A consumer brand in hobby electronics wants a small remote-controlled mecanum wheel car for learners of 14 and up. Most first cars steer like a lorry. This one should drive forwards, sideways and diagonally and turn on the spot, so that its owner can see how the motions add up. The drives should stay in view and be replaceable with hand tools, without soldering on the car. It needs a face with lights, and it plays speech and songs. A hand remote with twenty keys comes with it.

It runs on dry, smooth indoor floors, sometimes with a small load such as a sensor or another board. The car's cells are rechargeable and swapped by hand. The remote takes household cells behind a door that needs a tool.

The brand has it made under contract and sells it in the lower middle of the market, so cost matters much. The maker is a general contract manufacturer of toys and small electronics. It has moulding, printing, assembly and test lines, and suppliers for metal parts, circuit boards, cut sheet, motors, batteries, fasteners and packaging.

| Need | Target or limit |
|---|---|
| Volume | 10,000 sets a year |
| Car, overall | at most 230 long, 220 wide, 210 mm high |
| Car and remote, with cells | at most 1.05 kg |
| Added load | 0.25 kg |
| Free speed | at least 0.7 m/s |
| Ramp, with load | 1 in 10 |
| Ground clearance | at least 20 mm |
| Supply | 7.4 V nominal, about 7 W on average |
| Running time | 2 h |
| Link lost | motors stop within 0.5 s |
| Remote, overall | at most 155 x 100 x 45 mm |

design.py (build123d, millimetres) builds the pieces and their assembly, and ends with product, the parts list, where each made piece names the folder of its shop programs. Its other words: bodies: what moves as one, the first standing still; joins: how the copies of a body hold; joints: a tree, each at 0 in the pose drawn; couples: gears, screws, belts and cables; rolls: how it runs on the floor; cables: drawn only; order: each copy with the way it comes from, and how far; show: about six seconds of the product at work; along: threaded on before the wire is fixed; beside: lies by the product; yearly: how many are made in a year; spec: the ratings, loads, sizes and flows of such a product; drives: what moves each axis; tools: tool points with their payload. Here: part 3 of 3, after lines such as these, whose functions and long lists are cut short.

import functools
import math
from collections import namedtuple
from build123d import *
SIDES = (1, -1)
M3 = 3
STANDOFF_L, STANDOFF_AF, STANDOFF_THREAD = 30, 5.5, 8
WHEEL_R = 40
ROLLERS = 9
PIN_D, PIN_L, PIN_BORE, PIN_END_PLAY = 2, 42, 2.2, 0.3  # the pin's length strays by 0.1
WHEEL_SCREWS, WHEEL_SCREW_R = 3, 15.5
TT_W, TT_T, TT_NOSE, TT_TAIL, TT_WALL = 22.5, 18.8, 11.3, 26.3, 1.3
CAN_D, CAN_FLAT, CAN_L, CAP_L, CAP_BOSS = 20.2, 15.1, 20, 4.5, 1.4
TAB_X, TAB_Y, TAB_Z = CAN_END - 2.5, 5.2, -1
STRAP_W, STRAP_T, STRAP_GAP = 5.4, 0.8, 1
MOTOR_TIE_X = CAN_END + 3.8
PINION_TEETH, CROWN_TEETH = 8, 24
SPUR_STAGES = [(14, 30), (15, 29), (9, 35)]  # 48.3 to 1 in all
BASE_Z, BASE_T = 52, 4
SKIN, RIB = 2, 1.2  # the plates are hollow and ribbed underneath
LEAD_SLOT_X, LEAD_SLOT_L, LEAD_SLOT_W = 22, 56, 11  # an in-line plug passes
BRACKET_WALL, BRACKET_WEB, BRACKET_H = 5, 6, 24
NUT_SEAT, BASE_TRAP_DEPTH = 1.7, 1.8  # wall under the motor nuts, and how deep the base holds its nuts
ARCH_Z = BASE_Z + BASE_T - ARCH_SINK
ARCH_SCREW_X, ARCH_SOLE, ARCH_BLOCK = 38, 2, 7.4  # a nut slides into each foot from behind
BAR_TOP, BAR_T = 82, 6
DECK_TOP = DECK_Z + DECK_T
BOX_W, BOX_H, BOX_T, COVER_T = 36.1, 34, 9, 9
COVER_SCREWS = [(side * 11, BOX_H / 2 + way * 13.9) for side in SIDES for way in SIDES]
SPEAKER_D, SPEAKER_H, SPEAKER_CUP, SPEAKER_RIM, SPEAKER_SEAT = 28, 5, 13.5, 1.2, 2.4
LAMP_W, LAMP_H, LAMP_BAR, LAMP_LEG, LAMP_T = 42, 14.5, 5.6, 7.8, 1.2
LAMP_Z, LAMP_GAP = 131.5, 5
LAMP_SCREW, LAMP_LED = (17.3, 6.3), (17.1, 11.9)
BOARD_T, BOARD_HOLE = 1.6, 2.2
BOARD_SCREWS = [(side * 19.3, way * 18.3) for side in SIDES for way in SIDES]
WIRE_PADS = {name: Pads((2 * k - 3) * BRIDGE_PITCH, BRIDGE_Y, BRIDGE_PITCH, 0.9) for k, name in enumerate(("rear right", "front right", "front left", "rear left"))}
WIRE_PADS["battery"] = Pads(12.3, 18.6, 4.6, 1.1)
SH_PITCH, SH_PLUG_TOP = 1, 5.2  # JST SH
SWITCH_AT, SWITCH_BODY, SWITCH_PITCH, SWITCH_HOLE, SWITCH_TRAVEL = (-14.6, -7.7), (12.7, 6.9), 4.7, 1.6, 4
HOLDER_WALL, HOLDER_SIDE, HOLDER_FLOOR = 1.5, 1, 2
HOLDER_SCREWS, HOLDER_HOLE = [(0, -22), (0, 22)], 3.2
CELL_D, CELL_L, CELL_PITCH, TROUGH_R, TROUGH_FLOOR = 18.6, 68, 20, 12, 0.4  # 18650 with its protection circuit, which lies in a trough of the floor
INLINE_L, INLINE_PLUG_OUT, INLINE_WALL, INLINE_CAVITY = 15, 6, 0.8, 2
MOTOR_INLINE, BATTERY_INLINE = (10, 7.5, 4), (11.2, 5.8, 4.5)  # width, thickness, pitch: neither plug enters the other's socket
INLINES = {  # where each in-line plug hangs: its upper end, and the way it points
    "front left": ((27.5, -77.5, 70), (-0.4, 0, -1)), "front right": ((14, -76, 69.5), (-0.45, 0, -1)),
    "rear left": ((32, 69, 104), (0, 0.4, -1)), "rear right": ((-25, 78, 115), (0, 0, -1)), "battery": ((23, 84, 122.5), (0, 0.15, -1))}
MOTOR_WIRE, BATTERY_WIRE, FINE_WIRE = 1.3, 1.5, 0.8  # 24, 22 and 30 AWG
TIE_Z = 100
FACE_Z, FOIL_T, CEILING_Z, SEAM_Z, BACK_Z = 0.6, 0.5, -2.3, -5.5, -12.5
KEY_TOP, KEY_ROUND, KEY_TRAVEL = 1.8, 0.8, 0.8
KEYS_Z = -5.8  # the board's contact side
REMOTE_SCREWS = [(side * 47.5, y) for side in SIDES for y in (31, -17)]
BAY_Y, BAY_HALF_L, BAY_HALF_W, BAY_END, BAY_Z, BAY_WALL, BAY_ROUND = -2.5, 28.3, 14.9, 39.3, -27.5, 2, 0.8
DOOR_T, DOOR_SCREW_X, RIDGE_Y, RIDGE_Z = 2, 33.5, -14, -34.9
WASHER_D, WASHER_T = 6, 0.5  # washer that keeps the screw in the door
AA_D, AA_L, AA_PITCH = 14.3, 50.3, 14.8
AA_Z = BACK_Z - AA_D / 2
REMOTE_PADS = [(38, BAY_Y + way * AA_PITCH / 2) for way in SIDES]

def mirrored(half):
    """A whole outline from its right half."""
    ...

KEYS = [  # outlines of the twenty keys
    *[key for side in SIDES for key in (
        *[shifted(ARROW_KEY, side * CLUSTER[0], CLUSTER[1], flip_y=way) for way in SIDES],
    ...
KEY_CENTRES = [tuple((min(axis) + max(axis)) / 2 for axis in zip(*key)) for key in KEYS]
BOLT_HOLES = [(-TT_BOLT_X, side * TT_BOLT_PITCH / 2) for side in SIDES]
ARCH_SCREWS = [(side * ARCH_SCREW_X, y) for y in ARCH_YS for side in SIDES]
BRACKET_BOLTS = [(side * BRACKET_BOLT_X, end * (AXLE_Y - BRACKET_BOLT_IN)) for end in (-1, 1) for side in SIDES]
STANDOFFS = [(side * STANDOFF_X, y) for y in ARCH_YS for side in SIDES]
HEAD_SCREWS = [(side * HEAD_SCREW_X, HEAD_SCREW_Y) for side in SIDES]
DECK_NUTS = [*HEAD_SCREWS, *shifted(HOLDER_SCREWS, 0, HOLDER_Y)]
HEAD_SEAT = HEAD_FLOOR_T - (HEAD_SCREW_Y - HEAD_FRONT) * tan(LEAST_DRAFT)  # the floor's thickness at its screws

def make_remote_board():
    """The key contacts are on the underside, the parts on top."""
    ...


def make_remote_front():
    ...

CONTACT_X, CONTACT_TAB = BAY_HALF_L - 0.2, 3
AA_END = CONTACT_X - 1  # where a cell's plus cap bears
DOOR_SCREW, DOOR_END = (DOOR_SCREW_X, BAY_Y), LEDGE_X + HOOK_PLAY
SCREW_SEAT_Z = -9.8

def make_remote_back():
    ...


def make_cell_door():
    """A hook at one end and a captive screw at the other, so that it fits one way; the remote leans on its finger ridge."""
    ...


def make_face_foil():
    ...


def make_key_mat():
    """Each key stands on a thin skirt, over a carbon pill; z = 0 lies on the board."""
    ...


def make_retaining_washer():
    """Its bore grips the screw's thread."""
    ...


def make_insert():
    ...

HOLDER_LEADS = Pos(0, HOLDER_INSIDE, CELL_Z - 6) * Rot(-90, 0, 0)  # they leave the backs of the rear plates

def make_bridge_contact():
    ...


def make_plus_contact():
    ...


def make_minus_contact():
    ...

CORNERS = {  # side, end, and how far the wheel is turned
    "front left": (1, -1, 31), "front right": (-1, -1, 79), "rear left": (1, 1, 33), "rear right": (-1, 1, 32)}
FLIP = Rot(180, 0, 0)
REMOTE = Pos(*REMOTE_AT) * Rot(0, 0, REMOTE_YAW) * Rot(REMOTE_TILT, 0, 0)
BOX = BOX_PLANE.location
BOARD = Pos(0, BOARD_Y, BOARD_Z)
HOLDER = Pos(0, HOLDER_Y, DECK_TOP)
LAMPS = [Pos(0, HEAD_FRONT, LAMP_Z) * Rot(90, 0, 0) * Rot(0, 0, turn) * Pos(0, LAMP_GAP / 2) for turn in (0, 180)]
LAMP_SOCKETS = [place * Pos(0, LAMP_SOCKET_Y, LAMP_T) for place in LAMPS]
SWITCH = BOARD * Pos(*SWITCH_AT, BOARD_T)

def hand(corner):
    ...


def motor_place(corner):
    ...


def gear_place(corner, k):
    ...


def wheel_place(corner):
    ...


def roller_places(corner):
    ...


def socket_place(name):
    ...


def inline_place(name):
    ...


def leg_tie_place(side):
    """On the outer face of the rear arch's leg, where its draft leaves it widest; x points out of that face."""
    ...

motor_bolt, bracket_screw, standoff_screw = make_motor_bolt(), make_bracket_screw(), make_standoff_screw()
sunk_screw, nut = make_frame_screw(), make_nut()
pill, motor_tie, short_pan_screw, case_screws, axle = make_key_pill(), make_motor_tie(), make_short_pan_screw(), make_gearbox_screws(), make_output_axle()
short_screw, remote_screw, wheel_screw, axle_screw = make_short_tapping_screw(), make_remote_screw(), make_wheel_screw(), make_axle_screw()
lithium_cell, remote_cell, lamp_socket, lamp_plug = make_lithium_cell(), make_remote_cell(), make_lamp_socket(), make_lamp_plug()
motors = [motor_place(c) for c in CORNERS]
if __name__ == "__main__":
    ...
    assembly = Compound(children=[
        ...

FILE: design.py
        *[place * Pos(x, y, -NUT_SEAT) * FLIP * Rot(0, 0, 90) * nut for place in motors for x, y in BOLT_HOLES],  # Motor nut
        *[Pos(x, y, BASE_Z - BRACKET_WEB) * FLIP * bracket_screw for x, y in BRACKET_BOLTS],  # Bracket screw
        *[Pos(x, y, BASE_Z + BASE_T - BASE_TRAP_DEPTH) * nut for x, y in BRACKET_BOLTS],  # Bracket nut
        *[Pos(x, y, BAR_TOP - BAR_T) * FLIP * standoff_screw for x, y in STANDOFFS],  # Standoff screw
        *[Pos(x, y, ARCH_Z + ARCH_SOLE) * Rot(0, 0, 30) * nut for x, y in ARCH_SCREWS],  # Arch nut
        *[Pos(x, y, BASE_Z) * FLIP * sunk_screw for x, y in ARCH_SCREWS],  # Arch screw
        *[Pos(x, y, DECK_TOP - SKIN) * FLIP * Rot(0, 0, 30) * nut for x, y in DECK_NUTS],  # Deck nut
        *[Pos(x, y, DECK_TOP) * sunk_screw for x, y in STANDOFFS],  # Deck screw
        *[Pos(x, y, DECK_TOP + HEAD_SEAT) * short_pan_screw for x, y in HEAD_SCREWS],  # Head screw
        *[HOLDER * Pos(x, y, HOLDER_FLOOR) * sunk_screw for x, y in HOLDER_SCREWS],  # Holder screw
        *[BOARD * Pos(x, y, BOARD_T) * short_screw for x, y in BOARD_SCREWS],  # Board screw
        *[place * Pos(x, y, LAMP_T) * short_screw for place in LAMPS for x, y in mirrored([LAMP_SCREW])],  # Lamp screw
        *[BOX * Pos(x, y, BOX_T + 2) * short_screw for x, y in COVER_SCREWS],  # Cover screw
        REMOTE * make_remote_front(),  # Remote front-1
        REMOTE * make_remote_back(),  # Remote back-1
        REMOTE * make_cell_door(),  # Cell door-1
        REMOTE * Pos(0, 0, -FOIL_T) * make_face_foil(),  # Face foil-1
        REMOTE * Pos(0, 0, KEYS_Z) * make_key_mat(),  # Key mat-1
        *[REMOTE * Pos(x, y, KEYS_Z + KEY_TRAVEL) * pill for x, y in KEY_CENTRES],  # Key pill
        REMOTE * Pos(0, 0, KEYS_Z) * Rot(0, 180, 0) * make_remote_board(),  # Remote board-1
        REMOTE * Pos(0, BAY_Y) * Rot(0, 0, 180) * Pos(CONTACT_X, 0) * make_bridge_contact(),  # Bridge contact-1
        REMOTE * Pos(CONTACT_X, BAY_Y + AA_PITCH / 2) * make_plus_contact(),  # Plus contact-1
        REMOTE * Pos(CONTACT_X, BAY_Y - AA_PITCH / 2) * make_minus_contact(),  # Minus contact-1
        *[REMOTE * Pos(way * (AA_END - AA_L), BAY_Y + way * AA_PITCH / 2, AA_Z) * Rot(0, way * 90, 0) * remote_cell for way in SIDES],  # Remote cell
        *[REMOTE * Pos(x, y, SCREW_SEAT_Z) * FLIP * remote_screw for x, y in REMOTE_SCREWS],  # Remote screw
        REMOTE * Pos(*DOOR_SCREW, BAY_Z + WASHER_T) * FLIP * make_insert(),  # Door insert-1
        REMOTE * Pos(*DOOR_SCREW, BAY_Z) * make_retaining_washer(),  # Retaining washer-1
        REMOTE * Pos(*DOOR_SCREW, BAY_Z - DOOR_T) * FLIP * short_pan_screw,  # Door screw-1
    ])


# ================================================================ product
def at(place, x=0, y=0, z=0):
    return [round(v, 3) for v in (place * Pos(x, y, z)).position]


def way(place, x=0, y=0, z=1):
    return [round(v, 5) for v in (place * Pos(x, y, z)).position - place.position]


def copies(name, count, first=1):
    return [f"{name}-{k}" for k in range(first, first + count)]


def lead(finish, d, points):
    """One wire, which runs smoothly through its points (body, place)."""
    places = [Vector(*place) for _, place in points]
    legs = [(b - a).normalized() for a, b in zip(places, places[1:])]
    headings = [(a + b).normalized() for a, b in zip(legs[:1] + legs, legs + legs[-1:])]
    through = [[body, [round(v, 2) for v in place], [round(v, 3) for v in heading]] for (body, place), heading in zip(points, headings)]
    return {"d": d, "finish": finish, "through": through}


def pair(d, *stretches):
    """A black and a red wire side by side; each stretch gives its points for side 1 or -1. Red is side -1, on pole 1's side in every socket and pair of pads."""
    return [lead(finish, d, [point for stretch in stretches for point in stretch(side)]) for side, finish in zip(SIDES, ("black pvc", "red pvc"))]


def run(apart, *points):
    """A free stretch, in which each wire lies so far off the points."""
    return lambda side: [("frame", Vector(*point) + Vector(*apart) * side) for point in points]


def terminals(place, pitch, *heights, body="frame"):
    """A stretch along z of a place, at two terminals that lie a pitch apart along its x."""
    return lambda side: [(body, at(place, side * pitch / 2, 0, z)) for z in heights]


def from_socket(name):
    return terminals(socket_place(name), SH_PITCH, SH_PLUG_TOP, SH_PLUG_TOP + 1.5)


def at_pads(name, *heights):
    """Where a pair is soldered into the control board."""
    x, y, pitch, _ = WIRE_PADS[name]
    return terminals(BOARD * Pos(x, y, BOARD_T), pitch, *heights)


def through_inline(name):
    *_, pitch = BATTERY_INLINE if name == "battery" else MOTOR_INLINE
    return terminals(inline_place(name), pitch, -2, 0, INLINE_L + INLINE_PLUG_OUT, INLINE_L + INLINE_PLUG_OUT + 2, body=f"{name} plug")


def to_motor(corner):
    """Along the can's inner flat, under its tie, to the tabs."""
    flat, beside = (TT_T - CAN_FLAT - MOTOR_WIRE) / 2, STRAP_W / 2 + 0.95
    points = [(MOTOR_TIE_X + 9.5, 2.5, -5), (MOTOR_TIE_X + 5, beside, -0.4), (MOTOR_TIE_X + 1.5, beside, flat), (MOTOR_TIE_X - 1.5, beside, flat), (TAB_X + 0.9, TAB_Y + 0.15, 0.6)]
    return lambda side: [("frame", at(motor_place(corner), x, -hand(corner) * side * y, z)) for x, y, z in points]


def under_leg_tie(leg):
    """Aslant over the outer face of the rear arch's left (1) or right (-1) leg, under its tie."""
    return lambda side: [("frame", at(leg_tie_place(leg), MOTOR_WIRE / 2, along + leg * side / 2, leg * along - side / 2)) for along in (2, -2)]


def service_loop(side):
    """Slack under the base, which lets the rear axle be lowered."""
    return run(STACKED, *[(side * x, y, WHEEL_R) for x, y in ((12.5, 26), (14.5, 34), (21, 35.5))])


ACROSS, ALONG, STACKED = (0.7, 0, 0), (0, 0.7, 0), (0, 0, 0.7)
TIE_X, TIE_Y = STANDOFFS[0]
# Supply: two 18650 cells, each with its own short-circuit protection, 7.4 V 2.2 Ah; 0.9 A running, 3.8 A (5 A in pulses) with all motors stalled, for half a second at most
#   -> battery connector (10 A) -> soldered into the control board: 5 A fuse, then two 12 A transistors, which block a reversed supply and are turned on by the slide switch.
# Motor rail, 7.4 V at 75% duty at most (rising to 85% as the cells fall to 6.4 V) and 2 kHz: one bridge of four transistors (4 A and more) a motor
#   -> its own resettable fuse, which holds 0.4 A and trips at 0.8 A -> soldered leads -> in-line plug -> tabs. No brakes, no encoders.
#   A bridge's upper transistors are locked while the lower one of their own leg is driven; both inputs high short the winding, both low let it coast.
#   The four bridges pulse in turn, so the controller tells a stalled motor by how far the cells sag in its pulse, and cuts it after half a second.
# Lamps, 7.4 V 40 mA: a transistor -> JST SH -> upper lamp board -> link -> lower lamp board.
# Logic, 3.3 V 20 mA (70 with sound) from a regulator: controller, 2.4 GHz module, and a voice chip with 170 s of speech and songs -> a transistor -> JST SH -> the speaker's pads.
# Stop: the remote's stop key, or a lost link, shorts the windings; the slide switch cuts all.
# Remote, 3 V 15 mA: two AA cells -> two wires -> its board.
# Duty limit, stall cut-off, stop and the cut-off at 6.4 V are the work of the controllers' firmware, which is no part of this design.
cables = [
    *pair(MOTOR_WIRE, at_pads("front left", 0, 3),
          run(ALONG, (8, -28, 134.5), (19, -42, 138), (25, -51, 136), (29.5, -55, 127), (30.5, -59, 118), (29, -63, 110), (22.5, -66.5, 105), (TIE_X + 0.8, TIE_Y - 5.2, TIE_Z), (22, -72, 92), (27, -76.5, 80)),
          through_inline("front left"), run(STACKED, (16, -74, 43), (15, -64, 40.5), (17, -48, 40), (21, -37, 40)), to_motor("front left")),
    *pair(MOTOR_WIRE, at_pads("front right", 0, 3),
          run(ALONG, (-3, -29, 135), (5, -42, 139), (16, -50, 139), (25, -53.5, 135), (29.5, -58, 126), (30, -62, 117), (27.5, -66, 109.5), (21, -67.5, 105), (TIE_X - 0.8, TIE_Y - 5.2, TIE_Z), (20.5, -73, 89)),
          through_inline("front right"), run(STACKED, (1, -73, 41), (-3, -65, 38), (-12, -50, 39), (-20, -38, 40)), to_motor("front right")),
    *pair(MOTOR_WIRE, at_pads("rear left", 0, 3),
          run(STACKED, (19.5, -20, 133), (26.5, -8, 133), (29, 6, 126.5), (30, 23, 119.5), (30, 43, 117), (31, 58, 116)), through_inline("rear left"),
          run(ACROSS, (34, 74, 76), (36.5, 63, 73.5)), under_leg_tie(1),
          run(ACROSS, (41.5, 44, 66), (40, 32, 68), (34, 14, 70), (28, -4, 67), (23, -16, 61), (LEAD_SLOT_X, -18, BASE_Z + 1), (20, -10, 44)),
          service_loop(1), to_motor("rear left")),
    *pair(MOTOR_WIRE, at_pads("rear right", 0, 3),
          run(STACKED, (-19.5, -20, 133), (-26.5, -8, 132), (-29, 6, 126), (-30, 23, 120), (-30, 48, 119), (-27, 70, 123)), through_inline("rear right"),
          run(ACROSS, (-28, 74, 83), (-36, 63, 74.5)), under_leg_tie(-1),
          run(ACROSS, (-41, 44, 66), (-34, 28, 65), (-24, 12, 61), (-LEAD_SLOT_X, 6, BASE_Z + 1), (-18, 10, 44)),
          service_loop(-1), to_motor("rear right")),
    *pair(BATTERY_WIRE, terminals(HOLDER * HOLDER_LEADS, -CELL_PITCH, 0, 3), run((-0.6, 0.6, 0), (15, 77, 127), (20, 81, 131)), through_inline("battery"),
          run((0, 0, 0.8), (21, 83, 92), (20, 73, 93), (24, 62, 103), (30, 50, 112), (32, 36, 114.5), (32, 20, 118), (30, 4, 130), (25, -8, 138), (16, -13, 136)), at_pads("battery", 4, 0)),
    *pair(FINE_WIRE, from_socket("lamps"), run((0, 0, 0.45), (-8, -54, 133), (4, -64, 134), (14, -74, LAMP_Z), (16, -80, LAMP_Z), (12, -85, LAMP_Z), (6, -90, 133)),
          terminals(LAMP_SOCKETS[0], SH_PITCH, SH_PLUG_TOP + 1, SH_PLUG_TOP)),
    *pair(FINE_WIRE, terminals(LAMP_SOCKETS[0], 3 * SH_PITCH, SH_PLUG_TOP, SH_PLUG_TOP + 0.5), run((0, 0.5, 0), (0, -89.5, LAMP_Z)),  # crossed, as the lower board hangs upside down
          terminals(LAMP_SOCKETS[1], 3 * SH_PITCH, SH_PLUG_TOP + 0.5, SH_PLUG_TOP)),
    *pair(FINE_WIRE, from_socket("speaker"),
          run((0.5, 0, 0), (14.5, -49, 146), (18, -46, 156), (18, -43, 168), (13, -44.5, 177), (6, -49, 181), at(BOX, 0, BOX_H + 1, BOX_T + 1.8), at(BOX, 0, BOX_H - 4, BOX_T + 1.5)),
          terminals(BOX * Pos(0, BOX_H / 2 + 9), -1.6, SPEAKER_SEAT + 4.4, SPEAKER_SEAT + 3.9)),
    *[lead(finish, 1, [("frame", at(REMOTE, u, y + side * v, z)) for u, v, z in (  # long enough to be soldered with the shells side by side
        (CONTACT_X + 2, 0, -9.6), (35, 4, -9.4), (40, 11, -9.4), (50, 14, -9.4), (57, 9, -9.4), (56, 2, -9.4), (49, 0, -9.2), (x + 4, 0, -8.4), (x, 0, KEYS_Z - BOARD_T - 0.5))])
      for (x, y), side, finish in zip(REMOTE_PADS, SIDES, ("red pvc", "black pvc"))],
]

GEAR_MOTOR = "TT gear motor, 130 motor with 1:48 gearbox, 3-6 V, 200 rpm, 0.08 N m and 1 A stalled, shaft on one side"
SPEAKER_UNIT = "small loudspeaker 28 x 5, 32 ohm, 0.25 W"
HOLDER_UNIT = "battery holder for 2 protected 18650 cells, with retaining clips, 77 x 41 x 21, leads, 7.4 V"
SH_2, SH_4 = "JST SH connector, 2 poles, 1 A", "JST SH connector, 4 poles, 1 A"
INLINE, BATTERY_PLUG = "wire-to-wire connector, 2 poles, 4 mm pitch, 5 A", "wire-to-wire connector, 2 poles, 4.5 mm pitch, 10 A"
SWITCH_UNIT = "slide switch SPDT, 12.7 x 6.9, 4 mm travel, lever 4, 3 A"
TIE = "cable tie 2.5 x 100, nylon, 80 N"
WHITE = "#eef2f8 plastic"
YELLOW = "#f5c400 plastic"


def made(material, finish, *names):
    return {name: {"folder": name.lower().replace(" ", "_").replace("-", "_"), "material": material, "finish": finish} for name in names}


def bought(name, what, material, finish, grams, **more):
    return {name: {"bought": what, "material": material, "finish": finish, "grams": grams, **more}}


def standard(what, *names):
    return {name: {"bought": what} for name in names}


pieces = {
    **made("ABS", WHITE, "Base plate", "Motor bracket", "Arch", "Upper deck", "Head bracket", "Speaker box", "Speaker cover", "Cell cover"),
    **made("ABS", YELLOW, "Right-hand outer plate", "Right-hand inner plate", "Left-hand outer plate", "Left-hand inner plate"),
    **made("ABS", "black plastic", "Wheel centre"), **made("acetal (POM)", "light grey plastic", "Coupling"),
    **made("PP", WHITE, "Roller core"), **made("TPE", "black rubber", "Roller tyre"),
    **made("FR4", "green", "Control board", "Lamp board", "Remote board"),
    **made("ABS", WHITE, "Remote front", "Remote back", "Cell door"),
    **made("PET", "#1478e6 plastic", "Face foil"), **made("silicone", "#14b4f5 plastic", "Key mat"),
    **bought("Gearbox case", GEAR_MOTOR, "ABS", YELLOW, 3.3), **bought("Gearbox lid", GEAR_MOTOR, "ABS", YELLOW, 2.5),
    **bought("Gearbox screws", GEAR_MOTOR, "zinc steel", "zinc steel", 0.4), **bought("Output axle", GEAR_MOTOR, "steel", "steel", 0.5),
    **bought("Gear pin", GEAR_MOTOR, "steel", "steel", 0.45), **bought("Motor can", GEAR_MOTOR, "zinc steel", "zinc steel", 10),
    **bought("Motor end cap", GEAR_MOTOR, "nylon", "white plastic", 0.8), **bought("Motor brushes", GEAR_MOTOR, "phosphor bronze", "brass", 0.1),
    **bought("Motor strap", GEAR_MOTOR, "PC", "clear", 0.4, flexible=True), **bought("Motor rotor", GEAR_MOTOR, "steel and copper", "copper", 7),
    **bought("Crown gear", GEAR_MOTOR, "acetal", "white plastic", 0.6), **bought("Second gear", GEAR_MOTOR, "acetal", "white plastic", 0.9),
    **bought("Third gear", GEAR_MOTOR, "acetal", "white plastic", 0.5), **bought("Output shaft", GEAR_MOTOR, "acetal", "white plastic", 1.2),
    **bought("Motor capacitor", "ceramic disc capacitor 100 nF 50 V, motor suppression", "ceramic, tinned copper legs", "#c8782a paint", 0.15),
    **bought("Speaker", SPEAKER_UNIT, "zinc steel", "zinc steel", 5.3), **bought("Speaker cone", SPEAKER_UNIT, "polyester film", "black", 0.16, flexible=True),
    **bought("Battery holder", HOLDER_UNIT, "PP", "black plastic", 12),
    **bought("Holder contacts", HOLDER_UNIT, "spring steel, nickel plated", "nickel", 2.5, flexible=True),

    **bought("Battery cell", "lithium-ion cell 18650, 3.7 V 2.2 Ah, with protection circuit", "steel can", "black plastic", 44),
    **bought("Speaker socket", SH_2, "nylon, tinned brass pins", "white plastic", 0.06), **bought("Speaker plug", SH_2, "nylon", "white plastic", 0.03),
    **bought("Battery socket", BATTERY_PLUG, "nylon", "white plastic", 0.9), **bought("Battery plug", BATTERY_PLUG, "nylon", "white plastic", 0.8),
    **bought("Lamp socket", SH_4, "nylon, tinned brass pins", "white plastic", 0.08), **bought("Lamp plug", SH_4, "nylon", "white plastic", 0.05),
    **bought("Inline socket", INLINE, "nylon", "white plastic", 0.9), **bought("Inline plug", INLINE, "nylon", "white plastic", 0.8),
    **bought("Power switch", SWITCH_UNIT, "zinc steel", "zinc steel", 1.5), **bought("Switch lever", SWITCH_UNIT, "acetal", "black plastic", 0.3),
    **bought("Key pill", "conductive carbon pill 3 x 0.5, for rubber key pads", "carbon-filled silicone", "black rubber", 0.005),
    **bought("Cable tie", TIE, "nylon", "white plastic", 0.2, flexible=True), **bought("Motor tie", TIE, "nylon", "black plastic", 0.25, flexible=True),
    **bought("Leg tie", TIE, "nylon", "white plastic", 0.2, flexible=True),
    **bought("Bridge contact", "AA battery contact, double, with spring", "spring steel, nickel plated", "nickel", 1.1, flexible=True, set=True),
    **bought("Plus contact", "AA battery contact, plus, with solder tab", "spring steel, nickel plated", "nickel", 0.5, set=True),
    **bought("Minus contact", "AA battery contact, minus, with spring and solder tab", "spring steel, nickel plated", "nickel", 0.6, flexible=True, set=True),
    **bought("Standoff", "hexagon standoff M3 x 30, female-female, 5.5 across flats, brass", "brass", "brass", 5.9, threads=[
        {"male": False, "d": M3, "pitch": 0.5, "from": [0, 0, z], "to": [0, 0, to]} for z, to in ((0, STANDOFF_THREAD), (STANDOFF_L, STANDOFF_L - STANDOFF_THREAD))]),
    **bought("Roller pin", "toy axle 2 x 42, nickel-plated steel wire, cut and tumbled", "steel", "nickel", 1.03),
    **bought("Retaining washer", "retaining washer for M3 captive screws, 6 x 0.5, nylon", "nylon", "white plastic", 0.01),
    **standard("CELL AA", "Remote cell"), **standard("INSERT M3x4", "Door insert"), **standard("ISO7045 M3x8", "Head screw", "Door screw"),
    **standard("ISO7045 M3x25", "Motor bolt"), **standard("ISO7045 M3x16", "Bracket screw"), **standard("ISO7045 M3x12", "Standoff screw"),
    **standard("ISO4032 M3", "Motor nut", "Bracket nut", "Arch nut", "Deck nut"),
    **standard("ISO10642 M3x8", "Arch screw", "Deck screw", "Holder screw"),
    **standard("TAPPING 2x6", "Board screw", "Lamp screw", "Cover screw"),
    **standard("TAPPING 2x8", "Remote screw"), **standard("TAPPING 2x10", "Wheel screw"), **standard("TAPPING 2x30", "Axle screw"),
}

bodies, joints, couples, drives, joins, wheel_steps, wheels = {"frame": ["Base plate-1"]}, [], [], [], [], [], []
GEAR_TRAIN = ["Output shaft", "Third gear", "Second gear", "Crown gear", "Motor rotor"]
GEAR_RATIOS = [-large / small for small, large in (*SPUR_STAGES[::-1], (PINION_TEETH, CROWN_TEETH))]
for n, corner in enumerate(CORNERS, 1):
    wheel, place = f"{corner} wheel", wheel_place(corner)
    handed = "Right-hand" if hand(corner) > 0 else "Left-hand"
    number = sum(hand(c) == hand(corner) for c in list(CORNERS)[:n])
    outer, inner = f"{handed} outer plate-{number}", f"{handed} inner plate-{number}"
    screws, numbers = copies("Wheel screw", WHEEL_SCREWS, WHEEL_SCREWS * (n - 1) + 1), range(ROLLERS * (n - 1) + 1, ROLLERS * n + 1)
    bodies[wheel] = [outer, inner, f"Wheel centre-{n}", f"Coupling-{n}", f"Output shaft-{n}", f"Output axle-{n}", f"Axle screw-{n}", *screws, *[f"Roller pin-{k}" for k in numbers]]
    joints.append({"name": wheel, "type": "hinge", "on": "frame", "moves": wheel, "at": at(place), "axis": way(place)})
    drives.append({"joint": wheel, "by": [f"Motor can-{n}", f"Motor rotor-{n}"], "rated": 0.02, "peak": 0.08, "speed": 1200})  # at 6 V, as on full cells
    wheels.append([wheel, *[f"Roller tyre-{k}" for k in numbers]])
    driver = wheel
    for k, (gear, ratio) in enumerate(zip(GEAR_TRAIN[1:], GEAR_RATIOS), 1):
        name = f"{corner} {gear.lower()}"
        bodies[name] = [f"{gear}-{n}"]
        joints.append({"name": name, "type": "hinge", "on": "frame", "moves": name, "at": at(gear_place(corner, k)), "axis": way(gear_place(corner, k))})
        couples.append({"follows": name, "drive": driver, "ratio": ratio, "between": [f"{gear}-{n}", f"{GEAR_TRAIN[k - 1]}-{n}"], "unit": True})
        driver = name
    for k, roller in zip(numbers, roller_places(corner)):
        name = f"roller {k}"
        bodies[name] = [f"Roller core-{k}", f"Roller tyre-{k}"]
        joints.append({"name": name, "type": "hinge", "on": wheel, "moves": name, "at": at(roller), "axis": way(roller)})
        joins.append([f"Roller tyre-{k}", f"Roller core-{k}", "overmould"])
        wheel_steps.append({"group": name, "steps": [{"put": [f"Roller core-{k}"]}, {"put": [f"Roller tyre-{k}"], "from": way(roller), "travel": PIN_L}]})
    joins += [[f"Motor capacitor-{n}", f"Motor brushes-{n}", "solder"], [f"Motor tie-{n}", f"Motor can-{n}", "tie"]]
    out, inward = way(place), way(place, z=-1)
    wheel_steps += [
        {"group": wheel, "steps": [{"put": [inner]}, {"put": [f"Roller pin-{k}" for k in numbers], "from": out, "travel": 35},
                                   *[{"put": [f"@roller {k}"], "from": way(roller), "travel": PIN_L} for k, roller in zip(numbers, roller_places(corner))],
                                   {"put": [outer], "from": out, "travel": 25}, {"put": [f"Wheel centre-{n}"], "from": out, "travel": 20}, {"put": screws, "from": inward, "travel": 25}]},
        {"put": [f"Coupling-{n}"], "from": out, "travel": 12}, {"put": [f"@{wheel}"], "from": out, "travel": 25}, {"put": [f"Axle screw-{n}"], "from": out, "travel": 45}]
bodies["switch lever"] = ["Switch lever-1"]
joints.append({"name": "power switch", "type": "slide", "on": "frame", "moves": "switch lever", "at": at(SWITCH, z=7), "axis": [1, 0, 0], "range": [0, SWITCH_TRAVEL],
               "holds_by": ["Switch lever-1", "Power switch-1"]})
HALVES = {**{c: [f"Inline socket-{k}", f"Inline plug-{k}"] for k, c in enumerate(CORNERS, 1)}, "battery": ["Battery socket-1", "Battery plug-1"]}
for name in INLINES:  # the in-line plugs dangle on their wires
    bodies[f"{name} plug"] = HALVES[name]
    joints.append({"name": f"{name} plug", "type": "ball", "on": "frame", "moves": f"{name} plug", "at": at(inline_place(name)), "axis": way(inline_place(name)), "slack": True})

GEAR_MOTOR_PARTS = ["Gearbox case", "Gearbox lid", "Gearbox screws", "Gear pin", "Output axle", "Motor can", "Motor end cap", "Motor brushes", "Motor strap", *GEAR_TRAIN]
ABOVE, BELOW, AHEAD, BEHIND = [0, 0, 1], [0, 0, -1], [0, -1, 0], [0, 1, 0]
REMOTE_FACE, REMOTE_REAR, BOX_REAR = way(REMOTE), way(REMOTE, z=-1), way(BOX)
PILLS = copies("Key pill", len(KEYS))
CONTACTS = ["Bridge contact-1", "Plus contact-1", "Minus contact-1"]
BOARD_SOCKETS = ["Speaker socket-1", "Lamp socket-3"]
BOARD_PLUGS = [name.replace("socket", "plug") for name in BOARD_SOCKETS]
DOOR_SWING = {"at": at(REMOTE, DOOR_END, BAY_Y, BAY_Z), "axis": way(REMOTE, y=1, z=0), "angle": 12}


def motor_steps(n):
    corner = list(CORNERS)[n - 1]
    out, inward = way(motor_place(corner)), way(motor_place(corner), z=-1)
    return [{"put": [f"{part}-{n}" for part in GEAR_MOTOR_PARTS], "from": out, "travel": 10}, {"put": [f"Motor capacitor-{n}"], "from": inward, "travel": 8},
            {"put": [f"Motor tie-{n}"], "in_place": "tied"},
            {"put": copies("Motor nut", 2, 2 * n - 1), "from": inward, "travel": 8}, {"put": copies("Motor bolt", 2, 2 * n - 1), "from": out, "travel": 30}]


order = [
    {"put": ["Base plate-1"]}, {"put": copies("Bracket nut", 4), "from": ABOVE, "travel": 8},
    *[step for k in (1, 2) for step in (
        {"group": f"arch {k}", "steps": [{"put": [f"Arch-{k}"]}, {"put": copies("Arch nut", 2, 2 * k - 1), "from": BEHIND, "travel": 12},
                                         {"put": copies("Standoff", 2, 2 * k - 1), "from": ABOVE, "travel": 15}, {"put": copies("Standoff screw", 2, 2 * k - 1), "from": BELOW, "travel": 25}]},
        {"put": [f"@arch {k}"], "from": ABOVE, "travel": 25})],
    {"put": copies("Arch screw", 4), "from": BELOW, "travel": 12},
    *[step for k in (1, 2) for step in (
        {"group": f"axle {k}", "steps": [{"put": [f"Motor bracket-{k}"]}, *motor_steps(2 * k - 1), *motor_steps(2 * k)]},
        {"put": [f"@axle {k}"], "from": BELOW, "travel": 20})],
    {"put": copies("Bracket screw", 4), "from": BELOW, "travel": 20},
    {"group": "deck", "steps": [{"put": ["Upper deck-1"]}, {"put": copies("Deck nut", 4), "from": BELOW, "travel": 8}]},
    {"put": ["@deck"], "from": ABOVE, "travel": 15}, {"put": copies("Deck screw", 4), "from": ABOVE, "travel": 12},
    {"put": ["Head bracket-1"], "from": ABOVE, "travel": 20}, {"put": copies("Head screw", 2), "from": ABOVE, "travel": 55},
    # Each plug is listed with its socket, here and on the lamp boards; it is pushed in when the leads are laid
    {"group": "controller", "steps": [{"put": ["Control board-1"]}, {"put": ["Power switch-1", "Switch lever-1"], "from": ABOVE, "travel": 10},
                                      {"put": [*BOARD_SOCKETS, *BOARD_PLUGS], "from": ABOVE, "travel": 10}]},
    {"put": ["@controller"], "from": ABOVE, "travel": 50}, {"put": copies("Board screw", 4), "from": ABOVE, "travel": 20},
    {"put": ["Battery holder-1", "Holder contacts-1"], "from": ABOVE, "travel": 25}, {"put": copies("Holder screw", 2), "from": ABOVE, "travel": 30},
    {"group": "head box", "steps": [{"put": ["Speaker box-1"]}, {"put": ["Speaker-1", "Speaker cone-1"], "from": BOX_REAR, "travel": 12},
                                    {"put": ["Speaker cover-1"], "from": BOX_REAR, "travel": 12}, {"put": copies("Cover screw", 4), "from": BOX_REAR, "travel": 15}]},
    {"put": ["@head box"], "from": ABOVE, "travel": 30},
    *[step for k in (1, 2) for step in (
        {"group": f"lamps {k}", "steps": [{"put": [f"Lamp board-{k}"]}, {"put": [f"Lamp socket-{k}", f"Lamp plug-{k}"], "from": AHEAD, "travel": 8}]},
        {"put": [f"@lamps {k}"], "from": AHEAD, "travel": 10})],
    {"put": copies("Lamp screw", 4), "from": AHEAD, "travel": 10},
    *[{"put": HALVES[name], "from": [0, math.copysign(1, top[1]), 0], "travel": 20} for name, (top, _) in INLINES.items()],
    *[{"put": [name], "in_place": "tied"} for name in ("Cable tie-1", *copies("Leg tie", 2))],
    *wheel_steps,
    {"put": copies("Battery cell", 2), "from": ABOVE, "travel": 25},
    {"put": ["Cell cover-1"], "from": ABOVE, "travel": 30},
    {"group": "keys", "steps": [{"put": ["Key mat-1"]}, {"put": PILLS, "from": REMOTE_REAR, "travel": 5}]},  # the mat is pressed onto the pills in its mould
    {"group": "remote back", "steps": [{"put": ["Remote back-1"]}, {"put": ["Door insert-1"], "from": REMOTE_REAR, "travel": 8},
                                       {"put": CONTACTS, "from": REMOTE_REAR, "travel": 22}]},
    {"group": "remote", "steps": [
        {"put": ["Remote front-1"]}, {"put": ["@keys"], "from": REMOTE_REAR, "travel": 12}, {"put": ["Remote board-1"], "from": REMOTE_REAR, "travel": 10},
        {"put": ["@remote back"], "from": REMOTE_REAR, "travel": 10}, {"put": copies("Remote screw", 4), "from": REMOTE_REAR, "travel": 14},
        {"put": ["Face foil-1"], "from": REMOTE_FACE, "travel": 8}, {"put": copies("Remote cell", 2), "from": REMOTE_REAR, "travel": 20},
        {"put": ["Retaining washer-1"], "from": REMOTE_REAR, "travel": 5},  # the screw takes it up on its first way in
        {"put": ["Cell door-1"], "turn": DOOR_SWING, "path": [way(REMOTE, x=2.5, z=0), way(REMOTE, z=-8)]}, {"put": ["Door screw-1"], "from": REMOTE_REAR, "travel": 12}]},
    {"put": ["@remote"], "from": ABOVE, "travel": 60},
]

joins += [
    ["Door insert-1", "Remote back-1", "press"],  # it is knurled and melted in
    ["Speaker box-1", "Head bracket-1", "snap"],  # the lamp boards then tie the cheeks, so that they can't spread
    *[[name, "Control board-1", "solder"] for name in (*BOARD_SOCKETS, "Power switch-1")],
    *[[f"Lamp socket-{k}", f"Lamp board-{k}", "solder"] for k in (1, 2)],
    *[[name, "Remote back-1", "stake"] for name in CONTACTS],  # their tabs are folded over
    *[["Key mat-1", name, "overmould"] for name in PILLS],
    *[[name, "Battery holder-1", "snap"] for name in copies("Battery cell", 2)],
    ["Cell cover-1", "Upper deck-1", "snap"],
    *[[name, "Arch-2", "tie"] for name in copies("Leg tie", 2)],
    ["Cable tie-1", "Standoff-1", "tie"], ["Face foil-1", "Remote front-1", "glue"], ["Speaker-1", "Speaker box-1", "glue"],
]

product = {
    "name": "Mecanum wheel smart car robot with remote control",
    "yearly": 10000,
    "pieces": pieces, "bodies": bodies, "joins": joins, "joints": joints, "couples": couples, "drives": drives, "cables": cables, "order": order,
    "rolls": {"along": [0, -1, 0], "wheels": wheels},  # it also goes sideways and turns on the spot, with wheels run against each other
    "tools": [{"on": "Base plate-1", "at": [0, 0, BASE_Z + BASE_T], "payload_kg": 0.25}],
    "beside": ["Remote back-1"],
    "show": [{"move": {"power switch": SWITCH_TRAVEL}, "seconds": 0.5}, {"light": True, "seconds": 0.5},
             {"move": {"roll": -300}, "seconds": 1.8}, {"move": {"roll": -100}, "seconds": 1.2}, {"move": {"roll": -180}, "seconds": 0.8}, {"move": {"roll": 0}, "seconds": 1.2}],
    "spec": {"grams": 930,
             "volts": 7.4, "watts": 7, "run_hours": 2},
}
